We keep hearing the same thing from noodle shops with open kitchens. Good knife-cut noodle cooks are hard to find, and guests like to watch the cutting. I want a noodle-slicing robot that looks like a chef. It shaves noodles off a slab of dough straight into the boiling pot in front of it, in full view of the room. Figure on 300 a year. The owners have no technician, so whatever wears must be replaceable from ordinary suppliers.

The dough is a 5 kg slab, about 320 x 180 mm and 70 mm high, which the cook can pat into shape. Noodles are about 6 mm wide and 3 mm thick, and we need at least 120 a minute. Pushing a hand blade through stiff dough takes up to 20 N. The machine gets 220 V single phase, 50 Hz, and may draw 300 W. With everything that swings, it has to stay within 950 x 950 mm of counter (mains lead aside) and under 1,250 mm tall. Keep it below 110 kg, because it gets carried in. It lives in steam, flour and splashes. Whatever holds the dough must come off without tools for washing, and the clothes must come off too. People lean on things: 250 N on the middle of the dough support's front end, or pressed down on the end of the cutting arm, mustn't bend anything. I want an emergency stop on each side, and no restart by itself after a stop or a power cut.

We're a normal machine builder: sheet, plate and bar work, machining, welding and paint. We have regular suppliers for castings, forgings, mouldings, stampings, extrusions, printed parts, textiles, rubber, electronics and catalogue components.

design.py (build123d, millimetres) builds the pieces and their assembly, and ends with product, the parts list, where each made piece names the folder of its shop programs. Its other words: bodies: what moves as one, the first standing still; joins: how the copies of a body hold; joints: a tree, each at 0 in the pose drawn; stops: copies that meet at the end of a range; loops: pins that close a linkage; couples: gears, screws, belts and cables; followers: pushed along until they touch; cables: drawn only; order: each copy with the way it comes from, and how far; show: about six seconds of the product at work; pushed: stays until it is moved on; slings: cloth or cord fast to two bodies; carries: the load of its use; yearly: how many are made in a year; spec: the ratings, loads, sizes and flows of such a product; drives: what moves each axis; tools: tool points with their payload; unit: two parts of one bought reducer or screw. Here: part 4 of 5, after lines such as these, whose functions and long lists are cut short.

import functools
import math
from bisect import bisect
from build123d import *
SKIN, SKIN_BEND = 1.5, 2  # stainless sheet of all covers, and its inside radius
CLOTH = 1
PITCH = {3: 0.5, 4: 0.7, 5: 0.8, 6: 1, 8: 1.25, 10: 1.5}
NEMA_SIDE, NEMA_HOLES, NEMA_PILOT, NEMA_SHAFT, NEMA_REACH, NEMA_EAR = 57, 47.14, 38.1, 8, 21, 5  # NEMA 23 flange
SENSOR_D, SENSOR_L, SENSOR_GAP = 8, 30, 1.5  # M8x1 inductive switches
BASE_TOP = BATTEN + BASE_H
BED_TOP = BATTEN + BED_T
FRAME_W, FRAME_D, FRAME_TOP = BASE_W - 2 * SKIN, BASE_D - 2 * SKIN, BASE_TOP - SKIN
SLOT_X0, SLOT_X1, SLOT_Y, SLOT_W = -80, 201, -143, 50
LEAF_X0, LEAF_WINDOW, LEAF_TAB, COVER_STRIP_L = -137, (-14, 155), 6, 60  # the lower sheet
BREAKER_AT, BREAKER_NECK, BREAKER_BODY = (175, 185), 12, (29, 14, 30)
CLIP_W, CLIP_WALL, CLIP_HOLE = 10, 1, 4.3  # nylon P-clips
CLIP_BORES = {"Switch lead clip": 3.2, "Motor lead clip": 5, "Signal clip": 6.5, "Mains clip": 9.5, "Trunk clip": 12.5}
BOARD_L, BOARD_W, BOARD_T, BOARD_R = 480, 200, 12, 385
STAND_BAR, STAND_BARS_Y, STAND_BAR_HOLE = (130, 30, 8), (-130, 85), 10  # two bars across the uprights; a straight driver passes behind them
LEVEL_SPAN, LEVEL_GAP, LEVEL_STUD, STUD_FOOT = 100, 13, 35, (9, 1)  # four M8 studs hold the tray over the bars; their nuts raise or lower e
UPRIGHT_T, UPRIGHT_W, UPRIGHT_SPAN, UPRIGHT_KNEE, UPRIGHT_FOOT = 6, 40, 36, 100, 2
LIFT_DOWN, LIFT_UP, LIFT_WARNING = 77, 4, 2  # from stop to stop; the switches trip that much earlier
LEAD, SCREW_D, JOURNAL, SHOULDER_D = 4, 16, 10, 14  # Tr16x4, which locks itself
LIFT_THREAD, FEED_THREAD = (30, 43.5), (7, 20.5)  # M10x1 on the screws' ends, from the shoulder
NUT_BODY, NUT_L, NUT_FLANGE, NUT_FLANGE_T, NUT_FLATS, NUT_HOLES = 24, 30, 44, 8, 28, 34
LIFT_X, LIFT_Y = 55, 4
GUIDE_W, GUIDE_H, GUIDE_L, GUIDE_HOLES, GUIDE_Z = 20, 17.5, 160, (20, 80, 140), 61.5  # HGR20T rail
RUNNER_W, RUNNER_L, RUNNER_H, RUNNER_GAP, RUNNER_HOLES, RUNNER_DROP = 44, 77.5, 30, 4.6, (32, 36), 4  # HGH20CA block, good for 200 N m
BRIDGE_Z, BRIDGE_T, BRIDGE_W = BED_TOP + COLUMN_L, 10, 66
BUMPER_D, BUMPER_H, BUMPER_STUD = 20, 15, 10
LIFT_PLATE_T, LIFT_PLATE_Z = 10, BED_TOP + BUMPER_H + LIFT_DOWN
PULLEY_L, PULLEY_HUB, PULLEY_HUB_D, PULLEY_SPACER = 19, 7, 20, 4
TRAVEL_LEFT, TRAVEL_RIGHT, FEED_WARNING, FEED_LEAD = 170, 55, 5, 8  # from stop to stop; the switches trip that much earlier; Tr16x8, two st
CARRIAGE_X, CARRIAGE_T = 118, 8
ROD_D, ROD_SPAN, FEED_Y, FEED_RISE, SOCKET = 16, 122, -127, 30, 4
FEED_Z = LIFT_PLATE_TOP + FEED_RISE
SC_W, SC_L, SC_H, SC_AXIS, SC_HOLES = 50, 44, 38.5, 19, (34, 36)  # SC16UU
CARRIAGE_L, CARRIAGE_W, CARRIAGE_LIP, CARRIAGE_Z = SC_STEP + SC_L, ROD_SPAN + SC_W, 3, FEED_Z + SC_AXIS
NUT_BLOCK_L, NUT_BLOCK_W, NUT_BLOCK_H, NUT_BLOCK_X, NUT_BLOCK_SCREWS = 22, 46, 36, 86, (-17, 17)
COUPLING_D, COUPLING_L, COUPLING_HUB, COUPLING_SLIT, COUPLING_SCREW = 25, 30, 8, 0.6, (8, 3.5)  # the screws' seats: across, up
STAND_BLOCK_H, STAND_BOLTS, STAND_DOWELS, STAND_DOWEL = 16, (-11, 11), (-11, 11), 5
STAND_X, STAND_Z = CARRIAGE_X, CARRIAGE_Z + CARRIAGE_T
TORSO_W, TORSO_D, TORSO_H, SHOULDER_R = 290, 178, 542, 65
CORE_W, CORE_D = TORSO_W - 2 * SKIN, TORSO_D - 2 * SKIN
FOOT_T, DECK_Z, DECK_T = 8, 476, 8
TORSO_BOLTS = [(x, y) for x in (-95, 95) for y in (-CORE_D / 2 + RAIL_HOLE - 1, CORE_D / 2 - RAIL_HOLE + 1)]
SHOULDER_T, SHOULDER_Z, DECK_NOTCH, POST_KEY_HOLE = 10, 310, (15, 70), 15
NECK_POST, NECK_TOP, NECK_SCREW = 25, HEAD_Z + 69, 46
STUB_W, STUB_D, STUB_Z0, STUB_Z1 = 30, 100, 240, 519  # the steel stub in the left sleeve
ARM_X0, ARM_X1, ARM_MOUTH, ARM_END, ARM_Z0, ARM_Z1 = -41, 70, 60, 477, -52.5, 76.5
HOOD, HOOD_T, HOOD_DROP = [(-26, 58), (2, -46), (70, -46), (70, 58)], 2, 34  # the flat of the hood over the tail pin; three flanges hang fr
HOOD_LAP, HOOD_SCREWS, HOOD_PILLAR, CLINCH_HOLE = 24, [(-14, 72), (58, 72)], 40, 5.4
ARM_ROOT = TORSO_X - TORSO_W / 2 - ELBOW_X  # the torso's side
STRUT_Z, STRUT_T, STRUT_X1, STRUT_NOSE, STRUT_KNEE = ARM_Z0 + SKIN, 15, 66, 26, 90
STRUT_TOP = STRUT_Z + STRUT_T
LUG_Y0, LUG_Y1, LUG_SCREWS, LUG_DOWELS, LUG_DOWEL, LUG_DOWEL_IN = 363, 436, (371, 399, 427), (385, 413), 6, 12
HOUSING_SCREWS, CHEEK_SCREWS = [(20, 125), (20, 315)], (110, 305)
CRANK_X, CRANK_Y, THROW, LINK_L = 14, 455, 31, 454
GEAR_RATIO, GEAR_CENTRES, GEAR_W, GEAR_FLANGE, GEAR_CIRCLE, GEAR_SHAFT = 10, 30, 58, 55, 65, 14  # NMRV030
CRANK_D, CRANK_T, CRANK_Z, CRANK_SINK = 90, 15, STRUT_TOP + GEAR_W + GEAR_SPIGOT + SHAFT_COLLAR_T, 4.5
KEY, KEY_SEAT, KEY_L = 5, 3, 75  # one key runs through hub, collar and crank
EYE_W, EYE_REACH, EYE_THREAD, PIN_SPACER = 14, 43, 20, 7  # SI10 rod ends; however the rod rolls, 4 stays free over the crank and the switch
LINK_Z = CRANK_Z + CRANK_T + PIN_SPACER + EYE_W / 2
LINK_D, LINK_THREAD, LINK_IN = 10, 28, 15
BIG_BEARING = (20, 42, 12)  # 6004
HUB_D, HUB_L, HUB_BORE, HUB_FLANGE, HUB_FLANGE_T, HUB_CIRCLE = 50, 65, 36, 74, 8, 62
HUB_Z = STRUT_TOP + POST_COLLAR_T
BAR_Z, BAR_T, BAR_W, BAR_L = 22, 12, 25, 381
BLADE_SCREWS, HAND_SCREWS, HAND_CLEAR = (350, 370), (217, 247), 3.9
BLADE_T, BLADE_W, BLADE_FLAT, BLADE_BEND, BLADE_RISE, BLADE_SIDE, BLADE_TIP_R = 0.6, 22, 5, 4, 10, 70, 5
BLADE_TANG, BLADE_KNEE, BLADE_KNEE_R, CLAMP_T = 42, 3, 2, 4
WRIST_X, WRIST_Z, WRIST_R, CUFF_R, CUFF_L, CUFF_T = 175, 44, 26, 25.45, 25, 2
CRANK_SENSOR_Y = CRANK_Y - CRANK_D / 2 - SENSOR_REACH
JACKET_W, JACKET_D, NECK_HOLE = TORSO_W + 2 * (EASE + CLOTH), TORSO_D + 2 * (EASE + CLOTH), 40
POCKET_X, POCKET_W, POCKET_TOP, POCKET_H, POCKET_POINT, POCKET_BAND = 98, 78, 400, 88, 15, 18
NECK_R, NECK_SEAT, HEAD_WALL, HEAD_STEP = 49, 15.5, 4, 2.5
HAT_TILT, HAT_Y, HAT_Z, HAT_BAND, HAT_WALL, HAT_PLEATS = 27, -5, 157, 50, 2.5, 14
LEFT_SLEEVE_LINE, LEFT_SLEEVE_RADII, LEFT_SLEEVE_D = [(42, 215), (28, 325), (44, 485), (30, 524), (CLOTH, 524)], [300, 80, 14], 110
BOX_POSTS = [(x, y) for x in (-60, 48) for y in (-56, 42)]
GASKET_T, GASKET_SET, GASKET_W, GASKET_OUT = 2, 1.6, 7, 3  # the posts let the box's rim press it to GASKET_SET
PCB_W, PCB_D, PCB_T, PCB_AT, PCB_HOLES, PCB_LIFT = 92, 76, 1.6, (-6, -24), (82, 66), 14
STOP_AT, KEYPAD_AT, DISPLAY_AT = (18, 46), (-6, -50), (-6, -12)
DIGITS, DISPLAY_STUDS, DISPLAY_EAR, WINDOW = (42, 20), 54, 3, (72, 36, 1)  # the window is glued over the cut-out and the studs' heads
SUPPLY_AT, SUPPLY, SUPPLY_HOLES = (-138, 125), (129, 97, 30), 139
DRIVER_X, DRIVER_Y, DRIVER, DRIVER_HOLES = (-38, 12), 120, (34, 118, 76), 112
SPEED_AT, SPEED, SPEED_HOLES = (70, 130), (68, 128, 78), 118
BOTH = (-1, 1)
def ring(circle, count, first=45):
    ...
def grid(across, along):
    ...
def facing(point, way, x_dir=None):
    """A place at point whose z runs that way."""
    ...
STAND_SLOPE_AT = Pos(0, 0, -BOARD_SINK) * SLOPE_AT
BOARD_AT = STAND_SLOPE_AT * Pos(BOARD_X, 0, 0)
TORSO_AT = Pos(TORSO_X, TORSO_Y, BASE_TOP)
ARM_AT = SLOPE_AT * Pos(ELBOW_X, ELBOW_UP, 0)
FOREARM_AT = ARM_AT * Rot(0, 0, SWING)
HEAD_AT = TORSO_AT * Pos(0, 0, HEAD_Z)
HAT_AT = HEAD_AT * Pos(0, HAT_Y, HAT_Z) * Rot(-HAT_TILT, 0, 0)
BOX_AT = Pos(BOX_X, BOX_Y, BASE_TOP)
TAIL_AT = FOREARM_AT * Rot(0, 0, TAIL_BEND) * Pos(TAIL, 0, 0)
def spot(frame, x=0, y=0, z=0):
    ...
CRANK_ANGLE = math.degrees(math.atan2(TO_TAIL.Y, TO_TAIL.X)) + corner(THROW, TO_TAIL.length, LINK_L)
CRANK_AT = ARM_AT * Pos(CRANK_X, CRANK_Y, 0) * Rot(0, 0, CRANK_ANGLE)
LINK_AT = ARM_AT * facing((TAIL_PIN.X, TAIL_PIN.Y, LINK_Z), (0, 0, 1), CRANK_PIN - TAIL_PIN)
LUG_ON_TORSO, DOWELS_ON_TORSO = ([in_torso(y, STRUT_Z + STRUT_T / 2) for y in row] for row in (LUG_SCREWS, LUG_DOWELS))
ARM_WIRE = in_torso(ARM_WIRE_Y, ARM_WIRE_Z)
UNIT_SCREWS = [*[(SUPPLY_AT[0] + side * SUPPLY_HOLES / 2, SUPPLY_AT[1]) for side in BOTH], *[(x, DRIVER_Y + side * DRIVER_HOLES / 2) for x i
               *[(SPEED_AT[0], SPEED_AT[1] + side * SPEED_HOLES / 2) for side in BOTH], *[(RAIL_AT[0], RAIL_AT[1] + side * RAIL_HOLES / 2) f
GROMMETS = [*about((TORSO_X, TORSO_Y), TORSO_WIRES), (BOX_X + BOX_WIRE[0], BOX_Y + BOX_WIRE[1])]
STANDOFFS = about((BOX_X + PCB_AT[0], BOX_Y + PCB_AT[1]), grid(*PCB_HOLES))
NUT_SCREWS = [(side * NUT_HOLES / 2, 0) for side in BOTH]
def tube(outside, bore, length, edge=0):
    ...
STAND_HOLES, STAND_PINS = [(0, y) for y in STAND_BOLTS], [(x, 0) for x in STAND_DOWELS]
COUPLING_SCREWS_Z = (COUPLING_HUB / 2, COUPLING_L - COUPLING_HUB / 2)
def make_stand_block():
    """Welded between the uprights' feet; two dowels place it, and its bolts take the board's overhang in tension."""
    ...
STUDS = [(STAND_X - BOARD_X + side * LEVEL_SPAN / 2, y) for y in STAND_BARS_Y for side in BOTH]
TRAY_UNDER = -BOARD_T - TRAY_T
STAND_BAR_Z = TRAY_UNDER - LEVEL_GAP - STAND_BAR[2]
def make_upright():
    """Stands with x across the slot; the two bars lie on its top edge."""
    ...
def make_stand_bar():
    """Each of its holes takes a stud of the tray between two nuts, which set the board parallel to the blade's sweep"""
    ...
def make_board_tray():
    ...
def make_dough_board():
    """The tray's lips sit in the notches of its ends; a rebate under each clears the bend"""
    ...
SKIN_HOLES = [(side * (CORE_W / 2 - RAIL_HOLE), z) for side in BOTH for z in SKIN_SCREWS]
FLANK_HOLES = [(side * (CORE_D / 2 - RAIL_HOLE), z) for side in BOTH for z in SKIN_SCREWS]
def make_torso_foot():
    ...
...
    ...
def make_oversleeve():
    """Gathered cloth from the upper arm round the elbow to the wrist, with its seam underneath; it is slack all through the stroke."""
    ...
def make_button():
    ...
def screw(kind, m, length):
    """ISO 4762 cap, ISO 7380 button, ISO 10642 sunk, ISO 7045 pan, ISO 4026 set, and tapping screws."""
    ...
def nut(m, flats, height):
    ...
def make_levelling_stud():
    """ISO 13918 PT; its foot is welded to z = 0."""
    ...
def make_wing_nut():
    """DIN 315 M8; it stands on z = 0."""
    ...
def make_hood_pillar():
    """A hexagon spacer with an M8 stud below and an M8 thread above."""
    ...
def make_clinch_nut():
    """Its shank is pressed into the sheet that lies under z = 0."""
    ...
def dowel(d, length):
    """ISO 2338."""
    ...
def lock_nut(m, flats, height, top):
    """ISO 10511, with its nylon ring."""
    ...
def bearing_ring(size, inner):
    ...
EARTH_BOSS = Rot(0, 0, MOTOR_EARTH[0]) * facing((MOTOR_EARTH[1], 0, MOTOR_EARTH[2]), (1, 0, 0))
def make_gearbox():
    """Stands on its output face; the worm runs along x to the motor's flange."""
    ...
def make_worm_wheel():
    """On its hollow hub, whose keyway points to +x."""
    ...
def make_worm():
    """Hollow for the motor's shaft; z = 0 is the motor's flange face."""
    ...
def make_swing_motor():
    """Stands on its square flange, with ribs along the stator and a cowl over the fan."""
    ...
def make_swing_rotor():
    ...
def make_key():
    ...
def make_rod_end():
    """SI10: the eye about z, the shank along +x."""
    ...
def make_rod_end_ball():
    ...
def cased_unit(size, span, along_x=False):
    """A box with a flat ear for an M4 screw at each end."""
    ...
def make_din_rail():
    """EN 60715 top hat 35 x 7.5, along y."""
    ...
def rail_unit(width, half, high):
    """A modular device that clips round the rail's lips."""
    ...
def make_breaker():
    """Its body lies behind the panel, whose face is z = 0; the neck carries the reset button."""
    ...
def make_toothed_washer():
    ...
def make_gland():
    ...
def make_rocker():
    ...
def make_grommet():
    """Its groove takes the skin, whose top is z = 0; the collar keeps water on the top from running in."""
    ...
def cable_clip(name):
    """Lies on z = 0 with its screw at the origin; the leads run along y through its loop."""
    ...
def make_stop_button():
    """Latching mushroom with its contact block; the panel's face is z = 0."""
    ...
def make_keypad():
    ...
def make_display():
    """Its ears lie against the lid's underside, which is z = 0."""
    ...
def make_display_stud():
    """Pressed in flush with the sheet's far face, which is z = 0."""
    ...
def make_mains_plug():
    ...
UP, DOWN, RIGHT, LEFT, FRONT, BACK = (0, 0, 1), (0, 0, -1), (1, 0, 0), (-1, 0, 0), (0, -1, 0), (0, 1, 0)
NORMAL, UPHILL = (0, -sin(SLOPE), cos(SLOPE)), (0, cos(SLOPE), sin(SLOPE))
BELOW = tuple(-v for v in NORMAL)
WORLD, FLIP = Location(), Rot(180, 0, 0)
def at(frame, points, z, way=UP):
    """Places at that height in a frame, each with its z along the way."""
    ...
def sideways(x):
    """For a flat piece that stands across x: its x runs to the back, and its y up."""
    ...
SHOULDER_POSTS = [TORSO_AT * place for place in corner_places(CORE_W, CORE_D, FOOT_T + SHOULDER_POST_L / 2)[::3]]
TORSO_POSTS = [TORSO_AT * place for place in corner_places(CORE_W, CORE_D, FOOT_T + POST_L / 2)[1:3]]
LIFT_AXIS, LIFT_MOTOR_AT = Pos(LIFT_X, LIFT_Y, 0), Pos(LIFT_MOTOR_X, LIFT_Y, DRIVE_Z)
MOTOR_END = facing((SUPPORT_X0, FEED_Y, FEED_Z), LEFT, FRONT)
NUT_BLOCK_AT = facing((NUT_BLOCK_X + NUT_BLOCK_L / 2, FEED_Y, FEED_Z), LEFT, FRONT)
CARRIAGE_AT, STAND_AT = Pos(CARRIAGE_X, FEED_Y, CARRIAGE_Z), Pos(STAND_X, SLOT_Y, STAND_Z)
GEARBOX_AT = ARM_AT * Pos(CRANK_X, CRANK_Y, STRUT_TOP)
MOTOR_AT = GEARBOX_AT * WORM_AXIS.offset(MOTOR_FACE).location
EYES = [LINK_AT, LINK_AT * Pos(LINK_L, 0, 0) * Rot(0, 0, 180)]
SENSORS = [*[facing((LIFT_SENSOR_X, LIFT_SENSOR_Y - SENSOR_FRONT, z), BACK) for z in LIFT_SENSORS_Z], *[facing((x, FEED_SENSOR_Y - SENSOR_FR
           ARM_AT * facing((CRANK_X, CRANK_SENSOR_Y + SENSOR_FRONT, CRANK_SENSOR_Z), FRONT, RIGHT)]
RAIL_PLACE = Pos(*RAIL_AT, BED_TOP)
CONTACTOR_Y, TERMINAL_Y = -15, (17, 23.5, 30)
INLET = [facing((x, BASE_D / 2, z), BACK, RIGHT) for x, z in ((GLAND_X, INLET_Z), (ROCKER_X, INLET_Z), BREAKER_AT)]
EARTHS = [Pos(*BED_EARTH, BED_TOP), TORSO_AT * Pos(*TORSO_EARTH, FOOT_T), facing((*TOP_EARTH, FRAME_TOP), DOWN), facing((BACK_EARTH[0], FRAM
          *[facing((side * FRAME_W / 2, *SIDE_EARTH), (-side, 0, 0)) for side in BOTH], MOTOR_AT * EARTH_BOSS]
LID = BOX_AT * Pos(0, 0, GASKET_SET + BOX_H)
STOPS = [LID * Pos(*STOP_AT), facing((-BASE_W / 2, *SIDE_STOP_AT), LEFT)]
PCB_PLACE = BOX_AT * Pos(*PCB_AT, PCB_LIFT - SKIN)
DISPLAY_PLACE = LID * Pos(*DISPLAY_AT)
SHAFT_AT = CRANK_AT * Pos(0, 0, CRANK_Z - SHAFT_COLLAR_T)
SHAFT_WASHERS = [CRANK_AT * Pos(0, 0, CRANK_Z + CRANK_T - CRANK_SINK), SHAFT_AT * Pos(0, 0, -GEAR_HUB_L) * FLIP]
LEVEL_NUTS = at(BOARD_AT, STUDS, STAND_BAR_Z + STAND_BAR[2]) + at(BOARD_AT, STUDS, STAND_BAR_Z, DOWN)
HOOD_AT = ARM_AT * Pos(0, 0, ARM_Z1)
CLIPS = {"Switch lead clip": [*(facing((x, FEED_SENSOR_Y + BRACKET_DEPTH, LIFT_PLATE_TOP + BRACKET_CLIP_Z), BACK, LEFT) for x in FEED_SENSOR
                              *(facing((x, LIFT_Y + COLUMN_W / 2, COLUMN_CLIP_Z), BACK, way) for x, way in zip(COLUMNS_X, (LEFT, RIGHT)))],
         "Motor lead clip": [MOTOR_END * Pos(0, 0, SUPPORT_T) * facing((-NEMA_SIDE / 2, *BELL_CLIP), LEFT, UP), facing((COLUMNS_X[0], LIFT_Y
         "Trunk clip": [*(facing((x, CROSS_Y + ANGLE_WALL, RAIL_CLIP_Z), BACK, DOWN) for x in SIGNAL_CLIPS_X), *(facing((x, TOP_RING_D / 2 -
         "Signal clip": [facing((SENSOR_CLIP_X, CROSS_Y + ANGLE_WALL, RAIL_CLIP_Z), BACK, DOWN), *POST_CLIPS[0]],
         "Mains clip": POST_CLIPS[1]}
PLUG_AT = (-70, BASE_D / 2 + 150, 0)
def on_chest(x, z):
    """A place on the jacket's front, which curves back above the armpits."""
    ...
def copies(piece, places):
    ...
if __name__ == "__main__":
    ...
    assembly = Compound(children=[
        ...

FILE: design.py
        *copies(screw("cap", 5, 30), at(NUT_BLOCK_AT, NUT_SCREWS, NUT_BLOCK_L)),  # Traverse nut screw
        STAND_AT * make_stand_block(),  # Stand block-1
        *copies(dowel(STAND_DOWEL, 16), at(STAND_AT, STAND_PINS, CARRIAGE_Z - STAND_Z)),  # Stand dowel
        *copies(screw("cap", 8, 25), at(STAND_AT, STAND_HOLES, STAND_BLOCK_H)),  # Stand screw
        *copies(make_upright(), [STAND_AT * sideways(x) for x in (-UPRIGHT_SPAN / 2 - UPRIGHT_T, UPRIGHT_SPAN / 2)]),  # Upright
        *copies(make_stand_bar(), [STAND_SLOPE_AT * Pos(STAND_X, y, STAND_BAR_Z) for y in STAND_BARS_Y]),  # Stand bar
        BOARD_AT * Pos(0, 0, -BOARD_T) * make_board_tray(),  # Board tray-1
        *copies(make_levelling_stud(), at(BOARD_AT, STUDS, TRAY_UNDER, DOWN)),  # Levelling stud
        *copies(tube(16, 8.4, 1.6), LEVEL_NUTS),  # Levelling washer
        *copies(nut(8, 13, 6.8), [place * Pos(0, 0, 1.6) for place in LEVEL_NUTS[:4]]),  # Levelling nut
        *copies(make_wing_nut(), [place * Pos(0, 0, 1.6) for place in LEVEL_NUTS[4:]]),  # Wing nut
        BOARD_AT * Pos(0, 0, -BOARD_T) * make_dough_board(),  # Dough board-1

        TORSO_AT * make_torso_foot(),  # Torso foot-1
        *copies(screw("cap", 5, 16), at(TORSO_AT, TORSO_BOLTS, FOOT_T)),  # Torso bolt
        *copies(make_shoulder_post(), SHOULDER_POSTS),  # Shoulder post
        *copies(make_torso_post(), TORSO_POSTS),  # Torso post
        TORSO_AT * sideways(-TORSO_W / 2) * make_shoulder_plate(),  # Shoulder plate-1
        TORSO_AT * Pos(0, 0, DECK_Z) * make_torso_deck(),  # Torso deck-1
        TORSO_AT * Pos(0, 0, DECK_Z) * make_neck_post(),  # Neck post-1
        TORSO_AT * make_torso_skin(),  # Torso skin-1
        TORSO_AT * sideways(-TORSO_W / 2) * make_right_flank(),  # Right flank-1
        TORSO_AT * sideways(CORE_W / 2) * make_left_flank(),  # Left flank-1
        TORSO_AT * sideways(TORSO_W / 2) * make_stub_rim(),  # Stub rim-1
        TORSO_AT * sideways(TORSO_W / 2 + STUB_W - SKIN) * make_stub_cheek(),  # Stub cheek-1
        *copies(screw("button", 4, 8), [TORSO_AT * facing((i * TORSO_W / 2, y, z), (i, 0, 0)) for i in BOTH for y, z in FLANK_HOLES]),  # Flank screw
        *copies(screw("button", 4, 8), [TORSO_AT * facing((x, j * TORSO_D / 2, z), (0, j, 0)) for j in BOTH for x, z in SKIN_HOLES]),  # Skin screw

        ARM_AT * Pos(0, 0, STRUT_Z) * make_arm_strut(),  # Arm strut-1
        *copies(dowel(LUG_DOWEL, 20), [ARM_AT * facing((ARM_ROOT - LUG_DOWEL_IN, y, STRUT_Z + STRUT_T / 2), RIGHT) for y in LUG_DOWELS]),  # Strut dowel
        *copies(screw("cap", 8, 25), [TORSO_AT * facing((SHOULDER_T - TORSO_W / 2, y, z), RIGHT) for y, z in LUG_ON_TORSO]),  # Strut bolt
        GEARBOX_AT * make_gearbox(),  # Gearbox-1
        GEARBOX_AT * Rot(0, 0, CRANK_ANGLE) * make_worm_wheel(),  # Worm wheel-1
        MOTOR_AT * make_worm(),  # Worm-1
        *copies(screw("sunk", 6, 25), at(ARM_AT, GEAR_HOLES, STRUT_Z, DOWN)),  # Gearbox screw
        MOTOR_AT * make_swing_motor(),  # Swing motor-1
        MOTOR_AT * make_swing_rotor(),  # Swing rotor-1
        SHAFT_AT * make_crank_shaft(),  # Crank shaft-1
        SHAFT_AT * Pos(GEAR_SHAFT / 2 - KEY_SEAT, 0, (sum(SHAFT_ENDS) - KEY_L) / 2) * make_key(),  # Key-1
        CRANK_AT * Pos(0, 0, CRANK_Z) * make_crank(),  # Crank-1
        *copies(tube(18, 5.5, 2), SHAFT_WASHERS),  # Crank washer
        *copies(screw("button", 5, 12), [place * Pos(0, 0, 2) for place in SHAFT_WASHERS]),  # Crank screw
        CRANK_AT * Pos(THROW, 0, CRANK_Z + CRANK_T) * make_crank_spacer(),  # Crank spacer-1
        CRANK_AT * Pos(THROW, 0, LINK_Z + EYE_W / 2) * screw("button", 10, 35),  # Crank pin-1
        ARM_AT * Pos(CRANK_X, CRANK_SENSOR_Y, STRUT_TOP) * Rot(0, 0, 180) * make_crank_sensor_bracket(),  # Crank sensor bracket-1
        *copies(make_rod_end(), EYES),  # Rod end
        *copies(make_rod_end_ball(), EYES),  # Rod end ball
        *copies(nut(10, 16, 5), [eye * facing((EYE_REACH, 0, 0), RIGHT, BACK) for eye in EYES]),  # Rod nut
        LINK_AT * facing((EYE_REACH - LINK_IN, 0, 0), RIGHT) * make_connecting_rod(),  # Connecting rod-1
        TAIL_AT * Pos(0, 0, BAR_Z + BAR_T) * make_tail_spacer(),  # Tail spacer-1
        TAIL_AT * Pos(0, 0, LINK_Z + EYE_W / 2) * screw("button", 10, 50),  # Tail pin-1
        TAIL_AT * facing((0, 0, BAR_Z), DOWN) * nut(10, 16, 5),  # Tail nut-1
        ARM_AT * Pos(0, 0, STRUT_TOP) * make_elbow_post(),  # Elbow post-1
        ARM_AT * facing((0, 0, STRUT_Z), DOWN) * screw("button", 8, 20),  # Post screw-1
        ARM_AT * Pos(0, 0, HUB_Z + HUB_L) * tube(24, 8.4, 2),  # Post washer-1
        HOOD_AT * Pos(0, 0, -HOOD_PILLAR) * make_hood_pillar(),  # Hood pillar-1
        *copies(bearing_ring(BIG_BEARING, True), at(ARM_AT, [(0, 0)], HUB_Z) + at(ARM_AT, [(0, 0)], HUB_Z + HUB_L, DOWN)),  # Elbow bearing inner
        *copies(bearing_ring(BIG_BEARING, False), at(ARM_AT, [(0, 0)], HUB_Z) + at(ARM_AT, [(0, 0)], HUB_Z + HUB_L, DOWN)),  # Elbow bearing outer
        ARM_AT * Pos(0, 0, HUB_Z + BIG_BEARING[2]) * make_hub_spacer(),  # Hub spacer-1
        FOREARM_AT * Pos(0, 0, HUB_Z) * make_elbow_hub(),  # Elbow hub-1
        FOREARM_AT * Pos(0, 0, BAR_Z) * make_knife_bar(),  # Knife bar-1
        *copies(screw("cap", 5, 20), at(FOREARM_AT, HUB_HOLES, BAR_Z + BAR_T)),  # Hub screw
        FOREARM_AT * Pos(BAR_L, 0, BAR_Z) * make_blade(),  # Blade-1
        FOREARM_AT * Pos(BAR_L, 0, BAR_Z - BLADE_T - CLAMP_T) * make_blade_clamp(),  # Blade clamp-1
        *copies(screw("sunk", 5, 35), at(FOREARM_AT, [(x, 0) for x in BLADE_SCREWS], BAR_Z - BLADE_T - CLAMP_T, DOWN)),  # Blade screw
        *copies(tube(10, 5.3, 1), at(FOREARM_AT, [(x, 0) for x in BLADE_SCREWS], BAR_Z + BAR_T)),  # Blade washer
        *copies(lock_nut(5, 8, 4.7, 6.2), at(FOREARM_AT, [(x, 0) for x in BLADE_SCREWS], BAR_Z + BAR_T + 1)),  # Blade nut
        ARM_AT * make_arm_skin(),  # Arm skin-1
        *copies(make_clinch_nut(), at(HOOD_AT, HOOD_SCREWS, -SKIN, DOWN)),  # Hood nut
        HOOD_AT * make_elbow_hood(),  # Elbow hood-1
        *copies(screw("button", 4, 8), at(HOOD_AT, HOOD_SCREWS, HOOD_T)),  # Hood screw
        HOOD_AT * Pos(0, 0, HOOD_T) * screw("button", 8, 12),  # Pillar screw-1
        ARM_AT * sideways(ARM_X0) * make_outer_cheek(),  # Outer cheek-1
        ARM_AT * sideways(STRUT_X1) * make_inner_cheek(),  # Inner cheek-1
        *copies(screw("button", 5, 12), at(ARM_AT, HOUSING_SCREWS, ARM_Z0, DOWN)),  # Housing screw
        *copies(screw("button", 4, 8), at(ARM_AT * sideways(STRUT_X1), [(y, STRUT_Z + STRUT_T / 2) for y in CHEEK_SCREWS], SKIN)),  # Cheek screw

        Pos(*SUPPLY_AT, BED_TOP) * cased_unit(SUPPLY, SUPPLY_HOLES, True),  # Power supply-1
        *copies(cased_unit(DRIVER, DRIVER_HOLES), [Pos(x, DRIVER_Y, BED_TOP) for x in DRIVER_X]),  # Stepper driver
        Pos(*SPEED_AT, BED_TOP) * cased_unit(SPEED, SPEED_HOLES),  # Speed controller-1
        RAIL_PLACE * make_din_rail(),  # DIN rail-1
        *copies(screw("button", 4, 10), at(WORLD, UNIT_SCREWS[:-2], BED_TOP + 1.5) + at(WORLD, UNIT_SCREWS[-2:], BED_TOP + 1)),  # Unit screw
        RAIL_PLACE * Pos(0, CONTACTOR_Y, 0) * rail_unit(36, 41, 68),  # Contactor-1
        *copies(rail_unit(6.2, 23, 46), [RAIL_PLACE * Pos(0, y, 0) for y in TERMINAL_Y]),  # Terminal
        *copies(tube(10, 5.3, 1), EARTHS),  # Earth lug
        *copies(make_toothed_washer(), [place * Pos(0, 0, 1) for place in EARTHS]),  # Toothed washer
        *copies(screw("button", 5, 8), [place * Pos(0, 0, 1.6) for place in EARTHS[:2]] + [place * Pos(0, 0, -SKIN) * FLIP for place in EARTHS[2:-1]]),  # Earth screw
        EARTHS[-1] * Pos(0, 0, 1.6) * screw("button", 5, 8),  # Earth screw-7
        *copies(nut(5, 8, 4.7), [place * Pos(0, 0, 1.6) for place in EARTHS[2:-1]]),  # Earth nut
        TORSO_AT * sideways(-TORSO_W / 2) * Pos(*ARM_WIRE) * tube(8.3, 4, 12),  # Cable sleeve-1
        INLET[0] * make_gland(),  # Gland-1
        INLET[0] * Pos(0, 0, -SKIN) * FLIP * nut(16, 22, 5),  # Gland nut-1
        INLET[1] * make_rocker(),  # Mains switch-1
        INLET[2] * make_breaker(),  # Breaker-1
        INLET[2] * nut(BREAKER_NECK, 15, 4),  # Breaker nut-1
        Pos(*PLUG_AT) * Rot(0, 0, 90) * make_mains_plug(),  # Mains plug-1
        *copies(make_grommet(), at(WORLD, GROMMETS, BASE_TOP)),  # Grommet
        *copies(cable_clip("Switch lead clip"), CLIPS["Switch lead clip"]),  # Switch lead clip
        *copies(cable_clip("Motor lead clip"), CLIPS["Motor lead clip"]),  # Motor lead clip
        *copies(cable_clip("Trunk clip"), CLIPS["Trunk clip"]),  # Trunk clip
        *copies(cable_clip("Signal clip"), CLIPS["Signal clip"]),  # Signal clip
        *copies(cable_clip("Mains clip"), CLIPS["Mains clip"]),  # Mains clip
        *copies(screw("button", 4, 6), [place * Pos(0, 0, 2 * CLIP_WALL) for places in CLIPS.values() for place in places]),  # Clip screw
        *copies(tube(4.2, 3, PCB_LIFT), at(WORLD, STANDOFFS, FRAME_TOP)),  # Standoff
        PCB_PLACE * make_controller_board(),  # Controller board-1
        *copies(screw("pan", 3, 6), at(PCB_PLACE, grid(*PCB_HOLES), PCB_T)),  # Controller screw
        *copies(make_box_post(), at(BOX_AT, BOX_POSTS, 0)),  # Box post
        *copies(screw("button", 4, 8), at(BOX_AT, BOX_POSTS, -SKIN, DOWN) + at(LID, BOX_POSTS, 0.8)),  # Box screw
        *copies(tube(9, 4.3, 0.8), at(LID, BOX_POSTS, 0)),  # Sealing washer
        BOX_AT * make_box_gasket(),  # Box gasket-1
        BOX_AT * Pos(0, 0, GASKET_SET) * make_control_box(),  # Control box-1
        *copies(make_stop_button(), STOPS),  # Stop button
        *copies(nut(22, 27, 6), [place * Pos(0, 0, -SKIN) * FLIP for place in STOPS]),  # Stop button nut
        LID * Pos(*KEYPAD_AT) * make_keypad(),  # Keypad-1
        DISPLAY_PLACE * Pos(0, 0, -SKIN) * make_display(),  # Display-1
        *copies(make_display_stud(), at(DISPLAY_PLACE, DISPLAY_HOLES, 0, DOWN)),  # Display stud
        *copies(nut(3, 5.5, 2.4), at(DISPLAY_PLACE, DISPLAY_HOLES, -SKIN - DISPLAY_EAR, DOWN)),  # Display nut
        DISPLAY_PLACE * make_display_window(),  # Display window-1

        FOREARM_AT * make_hand(),  # Hand-1
        *copies(screw("tapping", 3.5, 19), at(FOREARM_AT, [(x, 0) for x in HAND_SCREWS], BAR_Z, DOWN)),  # Hand screw
        FOREARM_AT * facing((WRIST_X, 0, WRIST_Z), RIGHT, DOWN) * make_cuff(),  # Cuff-1
        ARM_AT * make_oversleeve(),  # Oversleeve-1
        TORSO_AT * make_jacket_body(),  # Jacket body-1
        TORSO_AT * sideways(-JACKET_W / 2) * make_jacket_right_side(),  # Jacket right side-1
        TORSO_AT * facing((JACKET_W / 2, 0, 0), LEFT, FRONT) * make_jacket_left_side(),  # Jacket left side-1
        TORSO_AT * Pos(JACKET_W / 2, 0, 0) * make_left_sleeve(),  # Left sleeve-1
        TORSO_AT * facing((JACKET_W / 2, LEFT_SLEEVE_D / 2, 0), FRONT, RIGHT) * make_left_sleeve_side(),  # Left sleeve side-1
        TORSO_AT * facing((JACKET_W / 2, -LEFT_SLEEVE_D / 2, 0), FRONT, RIGHT) * make_left_sleeve_front(),  # Left sleeve front-1
        ARM_AT * make_sleeve_wrap(),  # Sleeve wrap-1
        ARM_AT * sideways(ARM_X0 - 2 * CLOTH) * make_sleeve_outside(),  # Sleeve outside-1
        ARM_AT * sideways(ARM_X1) * make_sleeve_inside(),  # Sleeve inside-1
        TORSO_AT * make_collar(),  # Collar-1
        TORSO_AT * make_piping(),  # Piping-1
        on_chest(0, 0) * make_hem(),  # Hem-1

        on_chest(POCKET_X, POCKET_TOP) * make_pocket(),  # Pocket-1
        on_chest(POCKET_X, POCKET_TOP) * Pos(0, 0, CLOTH) * make_pocket_band(),  # Pocket band-1
        *copies(make_button(), [on_chest(x, z) for x, z in BUTTONS]),  # Button
        HEAD_AT * make_head(),  # Head-1
        HEAD_AT * facing((0, NECK_SEAT, NECK_SCREW), BACK) * screw("button", 5, 12),  # Head screw-1
        HAT_AT * make_hat(),  # Hat-1
        HAT_AT * Pos(0, 0, HAT_BAND) * make_hat_piping(),  # Hat piping-1
    ])


# ---------------------------------------------------------------- product
def made(material, finish, *names):
    return {name: {"folder": name.lower().replace(" ", "_"), "material": material, "finish": finish} for name in names}


def bought(what, *names, **more):
    return {name: {"bought": what, **more} for name in names}


def thread(d, start, end, pitch=None, male=False):
    return {"male": male, "d": d, "pitch": pitch or PITCH[d], "from": list(start), "to": list(end)}


def tapped_in(points, m, z0, z1):
    return [thread(m, (x, y, z0), (x, y, z1)) for x, y in points]


def pulley_thread(bore):
    return [thread(4, (PULLEY_HUB_D / 2, 0, PULLEY_HUB / 2), (bore / 2, 0, PULLEY_HUB / 2))]


STEEL, STAINLESS, ALUMINIUM, TURNING = "mild steel S235", "stainless steel 304", "aluminium 6061-T6", "free-cutting steel 11SMnPb30"
WHITE, BLUE, FILM, GREY = "#f1f1f6 fabric", "#1c2a9a fabric", "stainless steel", "#56616b paint"
HARDENED = {"material": "stainless steel 420", "finish": FILM}  # clinch parts of the hardened kind that is sold for stainless sheet
LIFT_SET, TRAVERSE_SET = "lead screw Tr16x4 x 177 with bronze flange nut, ends machined", "lead screw Tr16x8 x 377 with bronze flange nut, ends machined"
GEARMOTOR = "worm gearbox NMRV030 10:1 with hollow output 14 and 90 mm square input flange, on a 90 mm three-phase motor 220 V 120 W 1450 rpm with thermal cut-out and earth screw"
LIFT_MOTOR, FEED_MOTOR = "stepper motor NEMA 23 x 51, 0.8 N m, 24 V 2 A", "stepper motor NEMA 23 x 56, 1.1 N m, 24 V 2 A"
ROD_END, GUIDE = "rod end bearing SI10 T/K, M10 female", "linear guide, block HGH20CA with wipers on rail HGR20T x 160"

PIECES = {
    **made("pine", "#b3a582 pine", "Batten"),
    **made(STEEL, GREY, "Bed", "Bottom rail", "Bottom side rail", "Frame lug", "Corner post", "Top front rail", "Top rear rail", "Top side rail", "Cross rail",
           "Torso foot", "Shoulder post", "Torso post", "Shoulder plate", "Torso deck", "Neck post"),
    **made(STEEL, "zinc steel", "Column", "Lift plate", "Bridge", "Drive plate", "Bearing cap", "Lift sensor bracket", "Traverse sensor bracket", "Crank sensor bracket", "Carriage",
           "Arm strut", "Connecting rod"),
    **made(STAINLESS, FILM, "Base skin", "Back panel", "Side panel", "Stop panel", "Torso skin", "Right flank", "Left flank", "Stub rim", "Stub cheek", "Arm skin", "Outer cheek", "Inner cheek",
           "Control box", "Belt guard", "Stand block", "Stand bar", "Upright", "Board tray", "Knife bar", "Blade clamp", "Elbow hood"),
    **made("stainless steel 420", FILM, "Blade"),
    **made("hardened shaft steel", "chrome", "Traverse rod"),
    **made("steel C45", "blackened steel", "Crank", "Crank shaft", "Elbow post", "Elbow hub"),
    **made(TURNING, "zinc steel", "Crank spacer", "Tail spacer", "Hub spacer", "Pulley spacer", "Drive post", "Box post"),
    **made(ALUMINIUM, "aluminium", "Motor support", "End support", "Motor bell", "Nut block"),
    **bought("flanged plain bearing 10 x 12 x 9, bronze back with PTFE liner", "Screw bush", material="phosphor bronze", finish="bronze", grams=4),
    **made("rubber NBR", "black rubber", "Rod buffer"),
    **made("rubber EPDM", "black rubber", "Box gasket"),
    **made("PET", "clear", "Slot cover", "Slot leaf", "Cover strip", "Display window"),
    **made("plywood", "#ecd7b8 maple", "Dough board"),
    **made("FR4", "green", "Controller board"),
    **made("fabric", WHITE, "Jacket body", "Jacket right side", "Jacket left side", "Left sleeve", "Left sleeve side", "Left sleeve front", "Sleeve wrap", "Sleeve outside", "Sleeve inside", "Pocket", "Hem"),
    **made("fabric", BLUE, "Collar", "Piping", "Pocket band"),
    **made("fabric", "#2f78dc fabric", "Cuff"),

    **bought("mannequin head, roto-moulded PVC", "Head", material="PVC", finish="#e2bba6 plastic", grams=650),
    **bought("mannequin hand, soft PVC", "Hand", material="PVC", finish="#ebe3cd plastic", grams=130),
    **bought("pleated chef's hat with elastic band, cotton", "Hat", material="fabric", finish=WHITE, grams=60),
    **bought("piping cord 6 mm, cotton", "Hat piping", material="fabric", finish="#a81f48 fabric", grams=4),
    **bought("oversleeve with elastic ends, cotton", "Oversleeve", material="fabric", finish=WHITE, grams=45),
    **bought("four-hole button 20 mm", "Button", material="ABS", finish="#1c2a9a plastic", grams=1),

    **bought(GEARMOTOR, "Gearbox", material="aluminium A380", finish="#3d6fa8 paint", grams=830, threads=tapped_in(ring(GEAR_CIRCLE, 4), 6, 0, 11)),
    **bought(GEARMOTOR, "Worm wheel", material="steel", finish="bronze", grams=330),
    **bought(GEARMOTOR, "Worm", material="steel", finish="steel", grams=140),
    **bought(GEARMOTOR, "Swing motor", material="aluminium A380", finish="#3d6fa8 paint", grams=2700, threads=[thread(5, spot(EARTH_BOSS), spot(EARTH_BOSS, z=-9))]),
    **bought(GEARMOTOR, "Swing rotor", material="steel", finish="steel", grams=900),
    **bought(LIFT_MOTOR, "Lift motor", material="steel", finish="black paint", grams=480),
    **bought(LIFT_MOTOR, "Lift rotor", material="steel", finish="steel", grams=150),
    **bought(FEED_MOTOR, "Traverse motor", material="steel", finish="black paint", grams=530),
    **bought(FEED_MOTOR, "Traverse rotor", material="steel", finish="steel", grams=170),
    **bought(LIFT_SET, "Lift screw", material="steel", finish="steel", grams=190, threads=[thread(10, (0, 0, LIFT_THREAD[1]), (0, 0, LIFT_THREAD[0]), 1, True)]),
    **bought(LIFT_SET, "Lift nut", material="phosphor bronze", finish="bronze", grams=110, threads=tapped_in(NUT_SCREWS, 5, 0, -NUT_FLANGE_T)),
    **bought(TRAVERSE_SET, "Traverse screw", material="steel", finish="steel", grams=460, threads=[thread(10, (0, 0, FEED_THREAD[1]), (0, 0, FEED_THREAD[0]), 1, True)]),
    **bought(TRAVERSE_SET, "Traverse nut", material="phosphor bronze", finish="bronze", grams=110, threads=tapped_in(NUT_SCREWS, 5, 0, -NUT_FLANGE_T)),
    **bought(GUIDE, "Guide rail", material="steel", finish="steel", grams=350, threads=[thread(6, (0, 0, z), (10, 0, z)) for z in GUIDE_HOLES]),
    **bought(GUIDE, "Guide block", material="steel", finish="steel", grams=300, threads=[thread(5, (RUNNER_H, y, z), (RUNNER_H - 6, y, z)) for y, z in grid(*RUNNER_HOLES)]),
    **bought("rubber bumper 20 x 15 on an M6 x 10 stud", "Bumper", material="rubber", finish="black rubber", grams=12, threads=[thread(6, (0, 0, 0), (0, 0, -BUMPER_STUD), male=True)]),
    **bought("linear ball bushing block SC16UU", "Bushing block", material="aluminium", finish="aluminium", grams=200, threads=tapped_in(grid(*SC_HOLES), 5, SC_AXIS, SC_AXIS - 12)),
    **bought("timing pulley HTD 3M, 30 teeth, one flange, bore 8", "Motor pulley", material="aluminium", finish="aluminium", grams=24, threads=pulley_thread(NEMA_SHAFT)),
    **bought("timing pulley HTD 3M, 30 teeth, one flange, bore 10", "Screw pulley", material="aluminium", finish="aluminium", grams=22, threads=pulley_thread(JOURNAL)),
    **bought("timing belt HTD 240-3M-9", "Belt", material="rubber", finish="black rubber", grams=6),
    **bought("beam coupling 25 x 30, 2 N m, bores 8 and 8, with clamp hubs", "Coupling", material="aluminium", finish="aluminium", grams=30,
             threads=[thread(3, (COUPLING_SCREW[0], -0.5, z), (COUPLING_SCREW[0], -9, z)) for z in COUPLING_SCREWS_Z]),
    **bought(ROD_END, "Rod end", material="steel", finish="zinc steel", grams=60, threads=[thread(10, (EYE_REACH, 0, 0), (EYE_REACH - EYE_THREAD, 0, 0))]),
    **bought(ROD_END, "Rod end ball", material="steel", finish="chrome", grams=16),
    **bought("key steel DIN 6880 5x5, 75 long", "Key", material="steel", finish="steel", grams=15),
    **bought("weld stud ISO 13918 PT M8x35, stainless", "Levelling stud", material=STAINLESS, finish=FILM, grams=12, threads=[thread(8, (0, 0, LEVEL_STUD), (0, 0, STUD_FOOT[1]), male=True)]),
    **bought("wing nut DIN 315 M8, stainless", "Wing nut", material=STAINLESS, finish=FILM, grams=16, threads=tapped_in([(0, 0)], 8, 0, 10)),
    **bought("hexagon spacer M8 x 40, male and female", "Hood pillar", material="steel", finish="zinc steel", grams=45, threads=[thread(8, (0, 0, -14), (0, 0, 0), male=True), *tapped_in([(0, 0)], 8, HOOD_PILLAR, HOOD_PILLAR - 14)]),
    **bought("BEARING 6000", "Feed bearing inner", "Feed bearing outer"),
    **bought("BEARING 6004", "Elbow bearing inner", "Elbow bearing outer"),

    **bought("switching power supply 220 V to 24 V 100 W, fused, on its mounting ears", "Power supply", material="aluminium", finish="aluminium", grams=340),
    **bought("stepper driver DM542, 24 V 4.2 A peak", "Stepper driver", material="aluminium", finish="black paint", grams=230),
    **bought("frequency inverter 0.2 kW, 220 V single-phase in, three-phase 1.4 A out, with PE terminals and an opto-isolated 5 V pulse input", "Speed controller", material="ABS V0", finish="#d8d5c8 plastic", grams=550),
    **bought("DIN rail 35 x 7.5, 100 long", "DIN rail", material="steel", finish="zinc steel", grams=33),
    **bought("thermal circuit breaker 220 V 4 A, panel mount, sealed reset button", "Breaker", material="PA6 V0", finish="black plastic", grams=20, threads=[thread(BREAKER_NECK, (0, 0, 8), (0, 0, -SKIN), 1, True)]),
    **bought("panel nut M12x1", "Breaker nut", material="brass", finish="nickel", grams=3, threads=[thread(BREAKER_NECK, (0, 0, 0), (0, 0, 4), 1)]),
    **bought("four-pole contactor 220 V 16 A, coil 24 V 2 W, rail clip", "Contactor", material="PA6 V0", finish="grey plastic", grams=210),
    **bought("terminal block 4 mm2, rail clip", "Terminal", material="PA6 V0", finish="grey plastic", grams=10),
    **bought("toothed lock washer DIN 6797 A 5.3", "Toothed washer", material="spring steel", finish="zinc steel", grams=0.3),
    **bought("ring terminal M5", "Earth lug", material="brass", finish="brass"),
    **bought("inductive proximity switch M8x1, 24 V NPN, flush, 3 mm", "Sensor", material="brass", finish="nickel", grams=12, threads=[thread(8, (0, 0, 0), (0, 0, SENSOR_L), 1, True)]),
    **bought("emergency stop button 22 mm, IP65 with its sealing ring, latching, 1 NC 24 V 6 A", "Stop button", material="PA6", finish="red plastic", grams=45, threads=[thread(22, (0, 0, 0), (0, 0, -14), 1, True)]),
    **bought("ring nut M22x1", "Stop button nut", material="PA6", finish="black plastic", grams=3, threads=[thread(22, (0, 0, 0), (0, 0, 6), 1)]),
    **bought("membrane keypad, 4 keys, self-adhesive", "Keypad", material="PET", finish="#24324a plastic", grams=5),
    **bought("panel display, 4 digits, TM1637, 5 V 0.3 W", "Display", material="ABS", finish="black plastic", grams=18),
    **bought("mains plug, three pins, 220 V 10 A, with a 30 mA residual-current trip", "Mains plug", material="PVC", finish="black plastic", grams=110),
    **bought("rubber grommet with a collar, for a 30 mm hole", "Grommet", material="rubber", finish="black rubber", grams=4),
    **bought("rubber cable sleeve for an 8 mm hole, 12 long", "Cable sleeve", material="rubber", finish="black rubber", grams=1),
    **bought("gland lock nut M16x1.5", "Gland nut", material="PA6", finish="black plastic", grams=2, threads=[thread(16, (0, 0, 0), (0, 0, 5), 1.5)]),
    **bought("GLAND M16", "Gland"), **bought("SWITCH rocker", "Mains switch"),
    **{name: {"bought": f"nylon P-clip {bore:g}, hole {CLIP_HOLE}", "material": "PA6", "finish": "white plastic", "grams": 1} for name, bore in CLIP_BORES.items()},

    **bought("shaft end washer 5.5 x 18 x 2", "Crank washer", material="steel", finish="zinc steel", grams=4),
    **bought("washer DIN 9021 8.4 x 24 x 2", "Post washer", material="steel", finish="zinc steel", grams=6),
    **bought("washer DIN 9021 5.3 x 15 x 1.2", "Panel washer", material="steel", finish="zinc steel", grams=1.5),
    **bought("washer DIN 9021 4.3 x 12 x 1", "Lift motor washer", material="steel", finish="zinc steel", grams=0.8),
    **bought("ISO7089 M8", "Batten washer"), **bought("ISO7089 M5", "Blade washer", finish=FILM), **bought("ISO7040 M5", "Blade nut", finish=FILM),
    **bought("ISO10511 M10x1", "Bearing nut"), **bought("ISO10511 M4", "Lift motor nut"), **bought("ISO4032 M5", "Earth nut"),
    **bought("ISO7089 M8", "Levelling washer", finish=FILM), **bought("ISO4032 M8", "Levelling nut", finish=FILM), **bought("ISO7380 M8x12", "Pillar screw"),
    **bought("CLINCH M4", "Hood nut", **HARDENED), **bought("STUD M3x8", "Display stud", **HARDENED), **bought("STANDOFF M3x14", "Standoff", **HARDENED),
    **bought("ISO4032 M3", "Display nut"), **bought("NYLON M4", "Sealing washer"), **bought("ISO7380 M4x6", "Clip screw"),
    **bought("ISO4035 M10", "Rod nut", "Tail nut"), **bought("ISO4035 M8x1", "Sensor nut"), **bought("ISO4017 M8x25", "Top stop"), **bought("ISO4032 M8", "Top stop nut"),
    **bought("ISO2338 6x20", "Strut dowel"), **bought("ISO2338 5x16", "Stand dowel"),
    **bought("ISO4762 M8x40", "Batten bolt"), **bought("ISO4762 M8x25", "Strut bolt", "Stand screw"), **bought("ISO4762 M6x25", "Guide rail screw"), **bought("ISO4762 M6x20", "Support screw"),
    **bought("ISO4762 M5x30", "Traverse nut screw"), **bought("ISO4762 M5x20", "Hub screw"), **bought("ISO4762 M5x16", "Torso bolt", "Lift nut screw"),
    **bought("ISO4762 M5x12", "Bracket screw", "Bed screw"), **bought("ISO4762 M4x75", "Traverse motor screw"), **bought("ISO4762 M4x25", "Lift motor screw"), **bought("ISO4762 M3x10", "Coupling screw"),
    **bought("ISO7380 M10x50", "Tail pin"), **bought("ISO7380 M10x35", "Crank pin"), **bought("ISO7380 M8x25", "Column screw"), **bought("ISO7380 M8x20", "Post screw"),
    **bought("ISO7380 M5x20", "Drive screw"), **bought("ISO7380 M5x16", "Carriage screw", "Guide block screw"), **bought("ISO7380 M5x12", "Crank screw", "Housing screw", "Head screw"),
    **bought("ISO7380 M5x8", "Earth screw"), **bought("ISO7380 M4x12", "Cap screw"), **bought("ISO7380 M4x10", "Unit screw"),
    **bought("ISO7380 M4x8", "Flank screw", "Skin screw", "Cheek screw", "Box screw", "Guard screw", "Hood screw"),
    **bought("ISO10642 M6x25", "Gearbox screw"), **bought("ISO10642 M6x20", "Rod screw"), **bought("ISO10642 M5x35", "Blade screw", finish=FILM),
    **bought("ISO7045 M5x8", "Panel screw"), **bought("ISO7045 M3x6", "Controller screw"), **bought("ISO4026 M4x5", "Set screw"), **bought("TAPPING 3.5x19", "Hand screw", finish=FILM),
}


def each(name, last, first=1):
    return [f"{name}-{k}" for k in range(first, last + 1)]


def one(*names):
    return [f"{name}-1" for name in names]


def joined(how, to, *names):
    return [[name, to, how] for name in names]


BODIES = {
    "frame": ["Bed-1"],
    "swing rotor": one("Swing rotor", "Worm"),
    "crank": [*one("Worm wheel", "Crank shaft", "Key", "Crank", "Crank spacer", "Crank pin"), *each("Crank washer", 2), *each("Crank screw", 2), "Rod end ball-2"],
    "rod": [*each("Rod end", 2), *each("Rod nut", 2), "Connecting rod-1"],
    "forearm": [*one("Elbow hub", "Knife bar", "Tail spacer", "Tail pin", "Tail nut", "Rod end ball", "Blade", "Blade clamp", "Hand", "Cuff"), *each("Elbow bearing outer", 2), *each("Hub screw", 4),
                *each("Blade screw", 2), *each("Blade washer", 2), *each("Blade nut", 2), *each("Hand screw", 2)],
    "lift rotor": one("Lift rotor", "Motor pulley", "Set screw"),
    "lift screw": [*one("Lift screw", "Feed bearing inner", "Bearing nut", "Pulley spacer", "Screw pulley"), "Set screw-2"],
    "lift": [*one("Lift plate", "Lift nut", "Top stop", "Top stop nut", "Motor support", "End support", "Motor bell", "Traverse motor"), *each("Guide block", 2), *each("Guide block screw", 8),
             *each("Lift nut screw", 2), *each("Support screw", 4), *each("Traverse rod", 2), *each("Rod screw", 4), *each("Rod buffer", 2),
             *each("Traverse motor screw", 4), *each("Traverse sensor bracket", 2), *each("Bracket screw", 6, 3), *each("Sensor", 4, 3), *each("Sensor nut", 4, 3), *each("Sensor nut", 9, 8),
             "Screw bush-2", "Feed bearing outer-2", *each("Switch lead clip", 2), "Motor lead clip-1", *each("Clip screw", 2), "Clip screw-5"],
    "traverse screw": [*one("Traverse screw", "Coupling", "Traverse rotor"), *each("Coupling screw", 2), "Feed bearing inner-2", "Bearing nut-2"],
    "carriage": [*one("Carriage", "Nut block", "Traverse nut", "Stand block", "Board tray", "Dough board"), *each("Upright", 2), *each("Bushing block", 4),
                 *each("Carriage screw", 18), *each("Traverse nut screw", 2), *each("Stand dowel", 2), *each("Stand screw", 2),
                 *each("Stand bar", 2), *each("Levelling stud", 4), *each("Levelling washer", 8), *each("Levelling nut", 4), *each("Wing nut", 4)],
    "cover": one("Slot cover", "Cover strip"),
    "leaf": ["Slot leaf-1"],
}

LOW_RAILS, HIGH_RAILS = ["Bottom rail-1", "Bottom side rail-1", "Bottom rail-2", "Bottom side rail-2"], ["Top front rail-1", "Top side rail-1", "Top rear rail-1", "Top side rail-2"]
POSTS = [*each("Shoulder post", 2), *each("Torso post", 2)]
JOINS = [
    # MIG welds of the two frames, laid inside the angles and dressed flush where a skin lies on them
    *[[rails[k - 1], rails[k], "weld"] for rails in (LOW_RAILS, HIGH_RAILS) for k in range(4)],
    *[[f"Corner post-{k + 1}", rails[k - side], "weld"] for rails in (LOW_RAILS, HIGH_RAILS) for k in range(4) for side in (0, 1)],
    *joined("weld", "Cross rail-1", *each("Top side rail", 2)), *[[f"Frame lug-{k + 1}", f"Bottom rail-{k // 2 + 1}", "weld"] for k in range(4)],
    *joined("weld", "Torso foot-1", *POSTS), *joined("weld", "Shoulder plate-1", *POSTS[:2]), *joined("weld", "Torso deck-1", *POSTS[2:], "Shoulder plate-1", "Neck post-1"),
    # TIG welds in stainless
    ["Outer cheek-1", "Arm skin-1", "weld"], *joined("weld", "Stub rim-1", "Stub cheek-1", "Left flank-1"),
    *[[upright, part, "weld"] for upright in each("Upright", 2) for part in ("Stand block-1", *each("Stand bar", 2))],
    *joined("weld", "Board tray-1", *each("Levelling stud", 4)), ["Dough board-1", "Board tray-1", "rests"], ["Cover strip-1", "Slot cover-1", "glue"],
    # Crank pin, hood pillar, levelling nuts, and the crank, post, hub, stand and set screws go in with threadlocker.
    *joined("press", "Arm skin-1", *each("Hood nut", 2)), *joined("press", "Control box-1", *each("Display stud", 2)),
    ["Screw bush-1", "Bed-1", "press"], ["Screw bush-2", "End support-1", "press"], *joined("press", "Base skin-1", *each("Standoff", 4)),
    ["Elbow bearing outer-1", "Elbow hub-1", "press"], ["Cable sleeve-1", "Shoulder plate-1", "press"], *joined("press", "Traverse rod-1", *each("Rod buffer", 2)),
    *joined("press", "Arm strut-1", *each("Strut dowel", 2)), *joined("press", "Carriage-1", *each("Stand dowel", 2)),
    *joined("clamp", "Coupling-1", "Traverse screw-1", "Traverse rotor-1"),
    *joined("snap", "DIN rail-1", "Contactor-1", *each("Terminal", 3)), *joined("snap", "Base skin-1", *each("Grommet", 3)), ["Mains switch-1", "Back panel-1", "snap"],
    *joined("glue", "Control box-1", *one("Keypad", "Display window")),
    # The jacket's side seams and the sleeve's inner seam are hook tape, so that it comes off for washing
    *joined("sew", "Jacket body-1", *one("Jacket right side", "Jacket left side", "Collar", "Piping", "Hem", "Pocket"), *each("Button", 8)), ["Pocket band-1", "Pocket-1", "sew"],
    *joined("sew", "Left sleeve-1", *one("Left sleeve side", "Left sleeve front")), *joined("sew", "Jacket left side-1", *one("Left sleeve", "Left sleeve side", "Left sleeve front")),
    *joined("sew", "Sleeve wrap-1", *one("Sleeve outside", "Sleeve inside", "Jacket right side")), ["Sleeve inside-1", "Jacket body-1", "sew"],
    ["Cuff-1", "Hand-1", "press"], ["Hat piping-1", "Hat-1", "sew"], ["Hat-1", "Head-1", "rests"],
    ["Oversleeve-1", "Cuff-1", "sew"], ["Oversleeve-1", "Sleeve wrap-1", "sew"],
]

LEAF_RANGE = [SLOT_X0 - LEAF_WINDOW[0], SLOT_X1 - LEAF_WINDOW[1]]
JOINTS = [
    {"name": "crank", "type": "hinge", "on": "frame", "moves": "crank", "at": spot(CRANK_AT, z=CRANK_Z), "axis": NORMAL},
    {"name": "swing rotor", "type": "hinge", "on": "frame", "moves": "swing rotor", "at": spot(MOTOR_AT), "axis": RIGHT},
    {"name": "rod", "type": "hinge", "on": "crank", "moves": "rod", "at": spot(EYES[1]), "axis": NORMAL},
    {"name": "elbow", "type": "hinge", "on": "frame", "moves": "forearm", "at": spot(ARM_AT, z=BAR_Z), "axis": NORMAL},
    {"name": "lift", "type": "slide", "on": "frame", "moves": "lift", "at": (LIFT_X, LIFT_Y, LIFT_PLATE_Z), "axis": UP, "range": [-LIFT_DOWN, LIFT_UP]},
    {"name": "lift screw", "type": "hinge", "on": "frame", "moves": "lift screw", "at": (LIFT_X, LIFT_Y, BRIDGE_Z), "axis": UP},
    {"name": "lift rotor", "type": "hinge", "on": "frame", "moves": "lift rotor", "at": spot(LIFT_MOTOR_AT), "axis": UP},
    {"name": "traverse", "type": "slide", "on": "lift", "moves": "carriage", "at": (CARRIAGE_X, FEED_Y, FEED_Z), "axis": RIGHT, "range": [-TRAVEL_LEFT, TRAVEL_RIGHT]},
    {"name": "traverse screw", "type": "hinge", "on": "lift", "moves": "traverse screw", "at": spot(MOTOR_END), "axis": RIGHT},
    {"name": "cover", "type": "slide", "on": "carriage", "moves": "cover", "at": (STAND_X, SLOT_Y, BASE_TOP), "axis": UP, "range": [-LIFT_UP, LIFT_DOWN], "lifts_off": True},
    {"name": "leaf", "type": "slide", "on": "frame", "moves": "leaf", "at": (STAND_X, SLOT_Y, BASE_TOP), "axis": RIGHT, "range": LEAF_RANGE, "lifts_off": True},
]


def put(names, way=UP, travel=40, **more):
    return {"put": [names] if isinstance(names, str) else names, "from": way, "travel": travel, **more}


def bent(names, *moves):
    return {"put": [names] if isinstance(names, str) else names, "path": moves}


def built(name, *steps):
    return {"group": name, "steps": list(steps)}


def along(place, sign=1):
    return tuple(sign * place.z_axis.direction)


def switch(k, way):
    """Through its bracket from that way, with a nut on each side."""
    return [put(f"Sensor-{k}", way), put(f"Sensor nut-{k + len(SENSORS)}", tuple(-v for v in way), 15), put(f"Sensor nut-{k}", way)]


def earthed(k):
    """The screw through a sheet from outside; lug, washer and nut from inside."""
    inward = along(EARTHS[k - 1])
    return [put(f"Earth screw-{k}", along(EARTHS[k - 1], -1)), put(f"Earth lug-{k}", inward), put(f"Toothed washer-{k}", inward), put(f"Earth nut-{k - 2}", inward)]


def clipped(name, first, last, *out):
    """Clips of one kind that all face the same way, and their screws; out is the rest of their way out of a frame."""
    before, way = sum(len(CLIPS[kind]) for kind in list(CLIPS)[:list(CLIPS).index(name)]), along(CLIPS[name][first - 1])
    return [bent(names, tuple(30 * v for v in way), *out) for names in (each(name, last, first), each("Clip screw", before + last, before + first))]


def guide(k):
    return built(f"guide {k}", put(f"Column-{k}"), put([f"Guide rail-{k}", f"Guide block-{k}"], RIGHT), put(each("Guide rail screw", 3 * k, 3 * k - 2), LEFT))


DOWNHILL = tuple(-v for v in UPHILL)
ORDER = [
    put("Bed-1"), put("Screw bush-1"), guide(1), guide(2), put("@guide 1"), put("@guide 2"), put(each("Column screw", 4), DOWN),
    put(each("Batten", 2), DOWN, 50), put(each("Batten washer", 4), DOWN), put(each("Batten bolt", 4), DOWN, 60), put(each("Bumper", 2)),
    put("Lift sensor bracket-1"), put(each("Bracket screw", 2)), *switch(1, BACK), *switch(2, BACK),
    built("carriage", put("Carriage-1"), put(each("Stand dowel", 2)), put([*each("Bushing block", 4), "Nut block-1"], DOWN), put(each("Carriage screw", 18)),
          put(one("Traverse screw", "Traverse nut"), RIGHT, 300), put(each("Traverse nut screw", 2), LEFT, 80),
          put(each("Traverse rod", 2), LEFT, 300), put("Rod buffer-1", LEFT), put("Rod buffer-2", RIGHT),
          built("end support", put("End support-1"), put("Screw bush-2", LEFT)), put("@end support", RIGHT), put(each("Rod screw", 4, 3), RIGHT),
          put("Motor support-1", LEFT, 60), put(each("Rod screw", 2), LEFT), put(["Feed bearing inner-2", "Feed bearing outer-2"], LEFT, 50), put("Bearing nut-2", LEFT),
          put("Motor bell-1", LEFT, 60), put("Coupling-1", LEFT, 60), put(one("Traverse motor", "Traverse rotor"), LEFT), put(each("Traverse motor screw", 4), LEFT, 140),
          put(each("Coupling screw", 2)), *clipped("Motor lead clip", 1, 1)),
    built("lift", put("Lift plate-1"), put(one("Lift screw", "Lift nut"), DOWN, 120), put(each("Lift nut screw", 2)),
          built("top stop", put("Top stop-1"), put("Top stop nut-1", DOWN)), put("@top stop"), put("@carriage", UP, 100), put(each("Support screw", 4), DOWN)),
    put("@lift", UP, 200), put(each("Guide block screw", 8), RIGHT),
    built("left switch", put("Traverse sensor bracket-1"), *switch(3, BACK)), built("right switch", put("Traverse sensor bracket-2"), *switch(4, BACK)),
    put("@left switch", UP, 80), put("@right switch", UP, 80), put(each("Bracket screw", 6, 3), UP, 80),
    *clipped("Switch lead clip", 1, 4), *clipped("Motor lead clip", 2, 2),
    built("lift drive", put("Drive plate-1"), put(one("Feed bearing inner", "Feed bearing outer"), DOWN), put("Bearing cap-1", DOWN), put(each("Cap screw", 3), DOWN),
          put(each("Drive post", 4)), put(each("Drive screw", 4), DOWN),
          built("lift motor", put(one("Lift motor", "Lift rotor")), put("Motor pulley-1"), put("Set screw-1", RIGHT, 20)), put("@lift motor", DOWN),
          put(each("Lift motor screw", 4), DOWN, 100), put(each("Lift motor washer", 4)), put(each("Lift motor nut", 4)), put("Belt guard-1", UP, 60), put(each("Guard screw", 2), FRONT)),
    put("@lift drive", UP, 130), put("Pulley spacer-1"), put("Belt-1"), put("Screw pulley-1"), put("Bearing nut-1"), put("Set screw-2", BACK, 40),
    put("Belt guard-2", UP, 60), put(each("Guard screw", 4, 3), BACK), put("Bridge-1"), put([*each("Column screw", 8, 5), *each("Drive screw", 8, 5)]),
    put([*one("Power supply", "Speed controller", "DIN rail", "Earth lug"), *each("Stepper driver", 2)]), put("Toothed washer-1"), put([*each("Unit screw", 10), "Earth screw-1"], UP, 100),
    put(["Contactor-1", *each("Terminal", 3)], UP, 40),
    built("base frame", *[put(name) for name in LOW_RAILS], put(each("Frame lug", 4)), put(each("Corner post", 4)), *[put(name) for name in HIGH_RAILS], put("Cross rail-1"),
          *clipped("Trunk clip", 1, 3, (0, 20, 0), (0, 0, 60)), *clipped("Trunk clip", 4, 6, (0, -20, 0), (0, 0, 60)), *clipped("Signal clip", 1, 1, (0, 20, 0), (0, 0, 60))),
    put("@base frame", UP, 200), put(each("Bed screw", 4), UP, 210),
    built("base skin", put("Base skin-1"), put(each("Standoff", 4), DOWN), put(each("Grommet", 3)), put(each("Box post", 4)), put(each("Box screw", 4), DOWN), *earthed(3)),
    put("@base skin", UP, 210), put(each("Panel washer", 3), FRONT), put(each("Panel screw", 3), FRONT),
    built("stand", put("Stand block-1"), put("Upright-1", LEFT), put("Upright-2", RIGHT), put(each("Stand bar", 2), NORMAL)),
    put("Slot leaf-1"), put("Slot cover-1"), put("@stand", UP, 60), put(each("Stand screw", 2), UP, 200), put("Cover strip-1"),
    built("tray", put("Board tray-1"), put(each("Levelling stud", 4), BELOW), put(each("Levelling nut", 4), BELOW), put(each("Levelling washer", 4), BELOW)),
    put("@tray", NORMAL), put(each("Levelling washer", 8, 5), BELOW), put(each("Wing nut", 4), BELOW), put("Dough board-1", NORMAL),
    built("torso frame", put("Torso foot-1"), put(POSTS), put("Shoulder plate-1"), put("Torso deck-1"), put("Neck post-1")),
    put("@torso frame"), put(each("Torso bolt", 4)), *[bent(name, (0, 0, 20), (-60, 0, 0)) for name in ("Earth lug-2", "Toothed washer-2", "Earth screw-2")],
    *clipped("Signal clip", 2, 3, (0, 40, 0), (-80, 0, 0)), *clipped("Mains clip", 1, 2, (0, -20, 0), (-60, 0, 0)),
    put("Right flank-1", LEFT), put("Cable sleeve-1", LEFT), put(each("Flank screw", 4), LEFT),
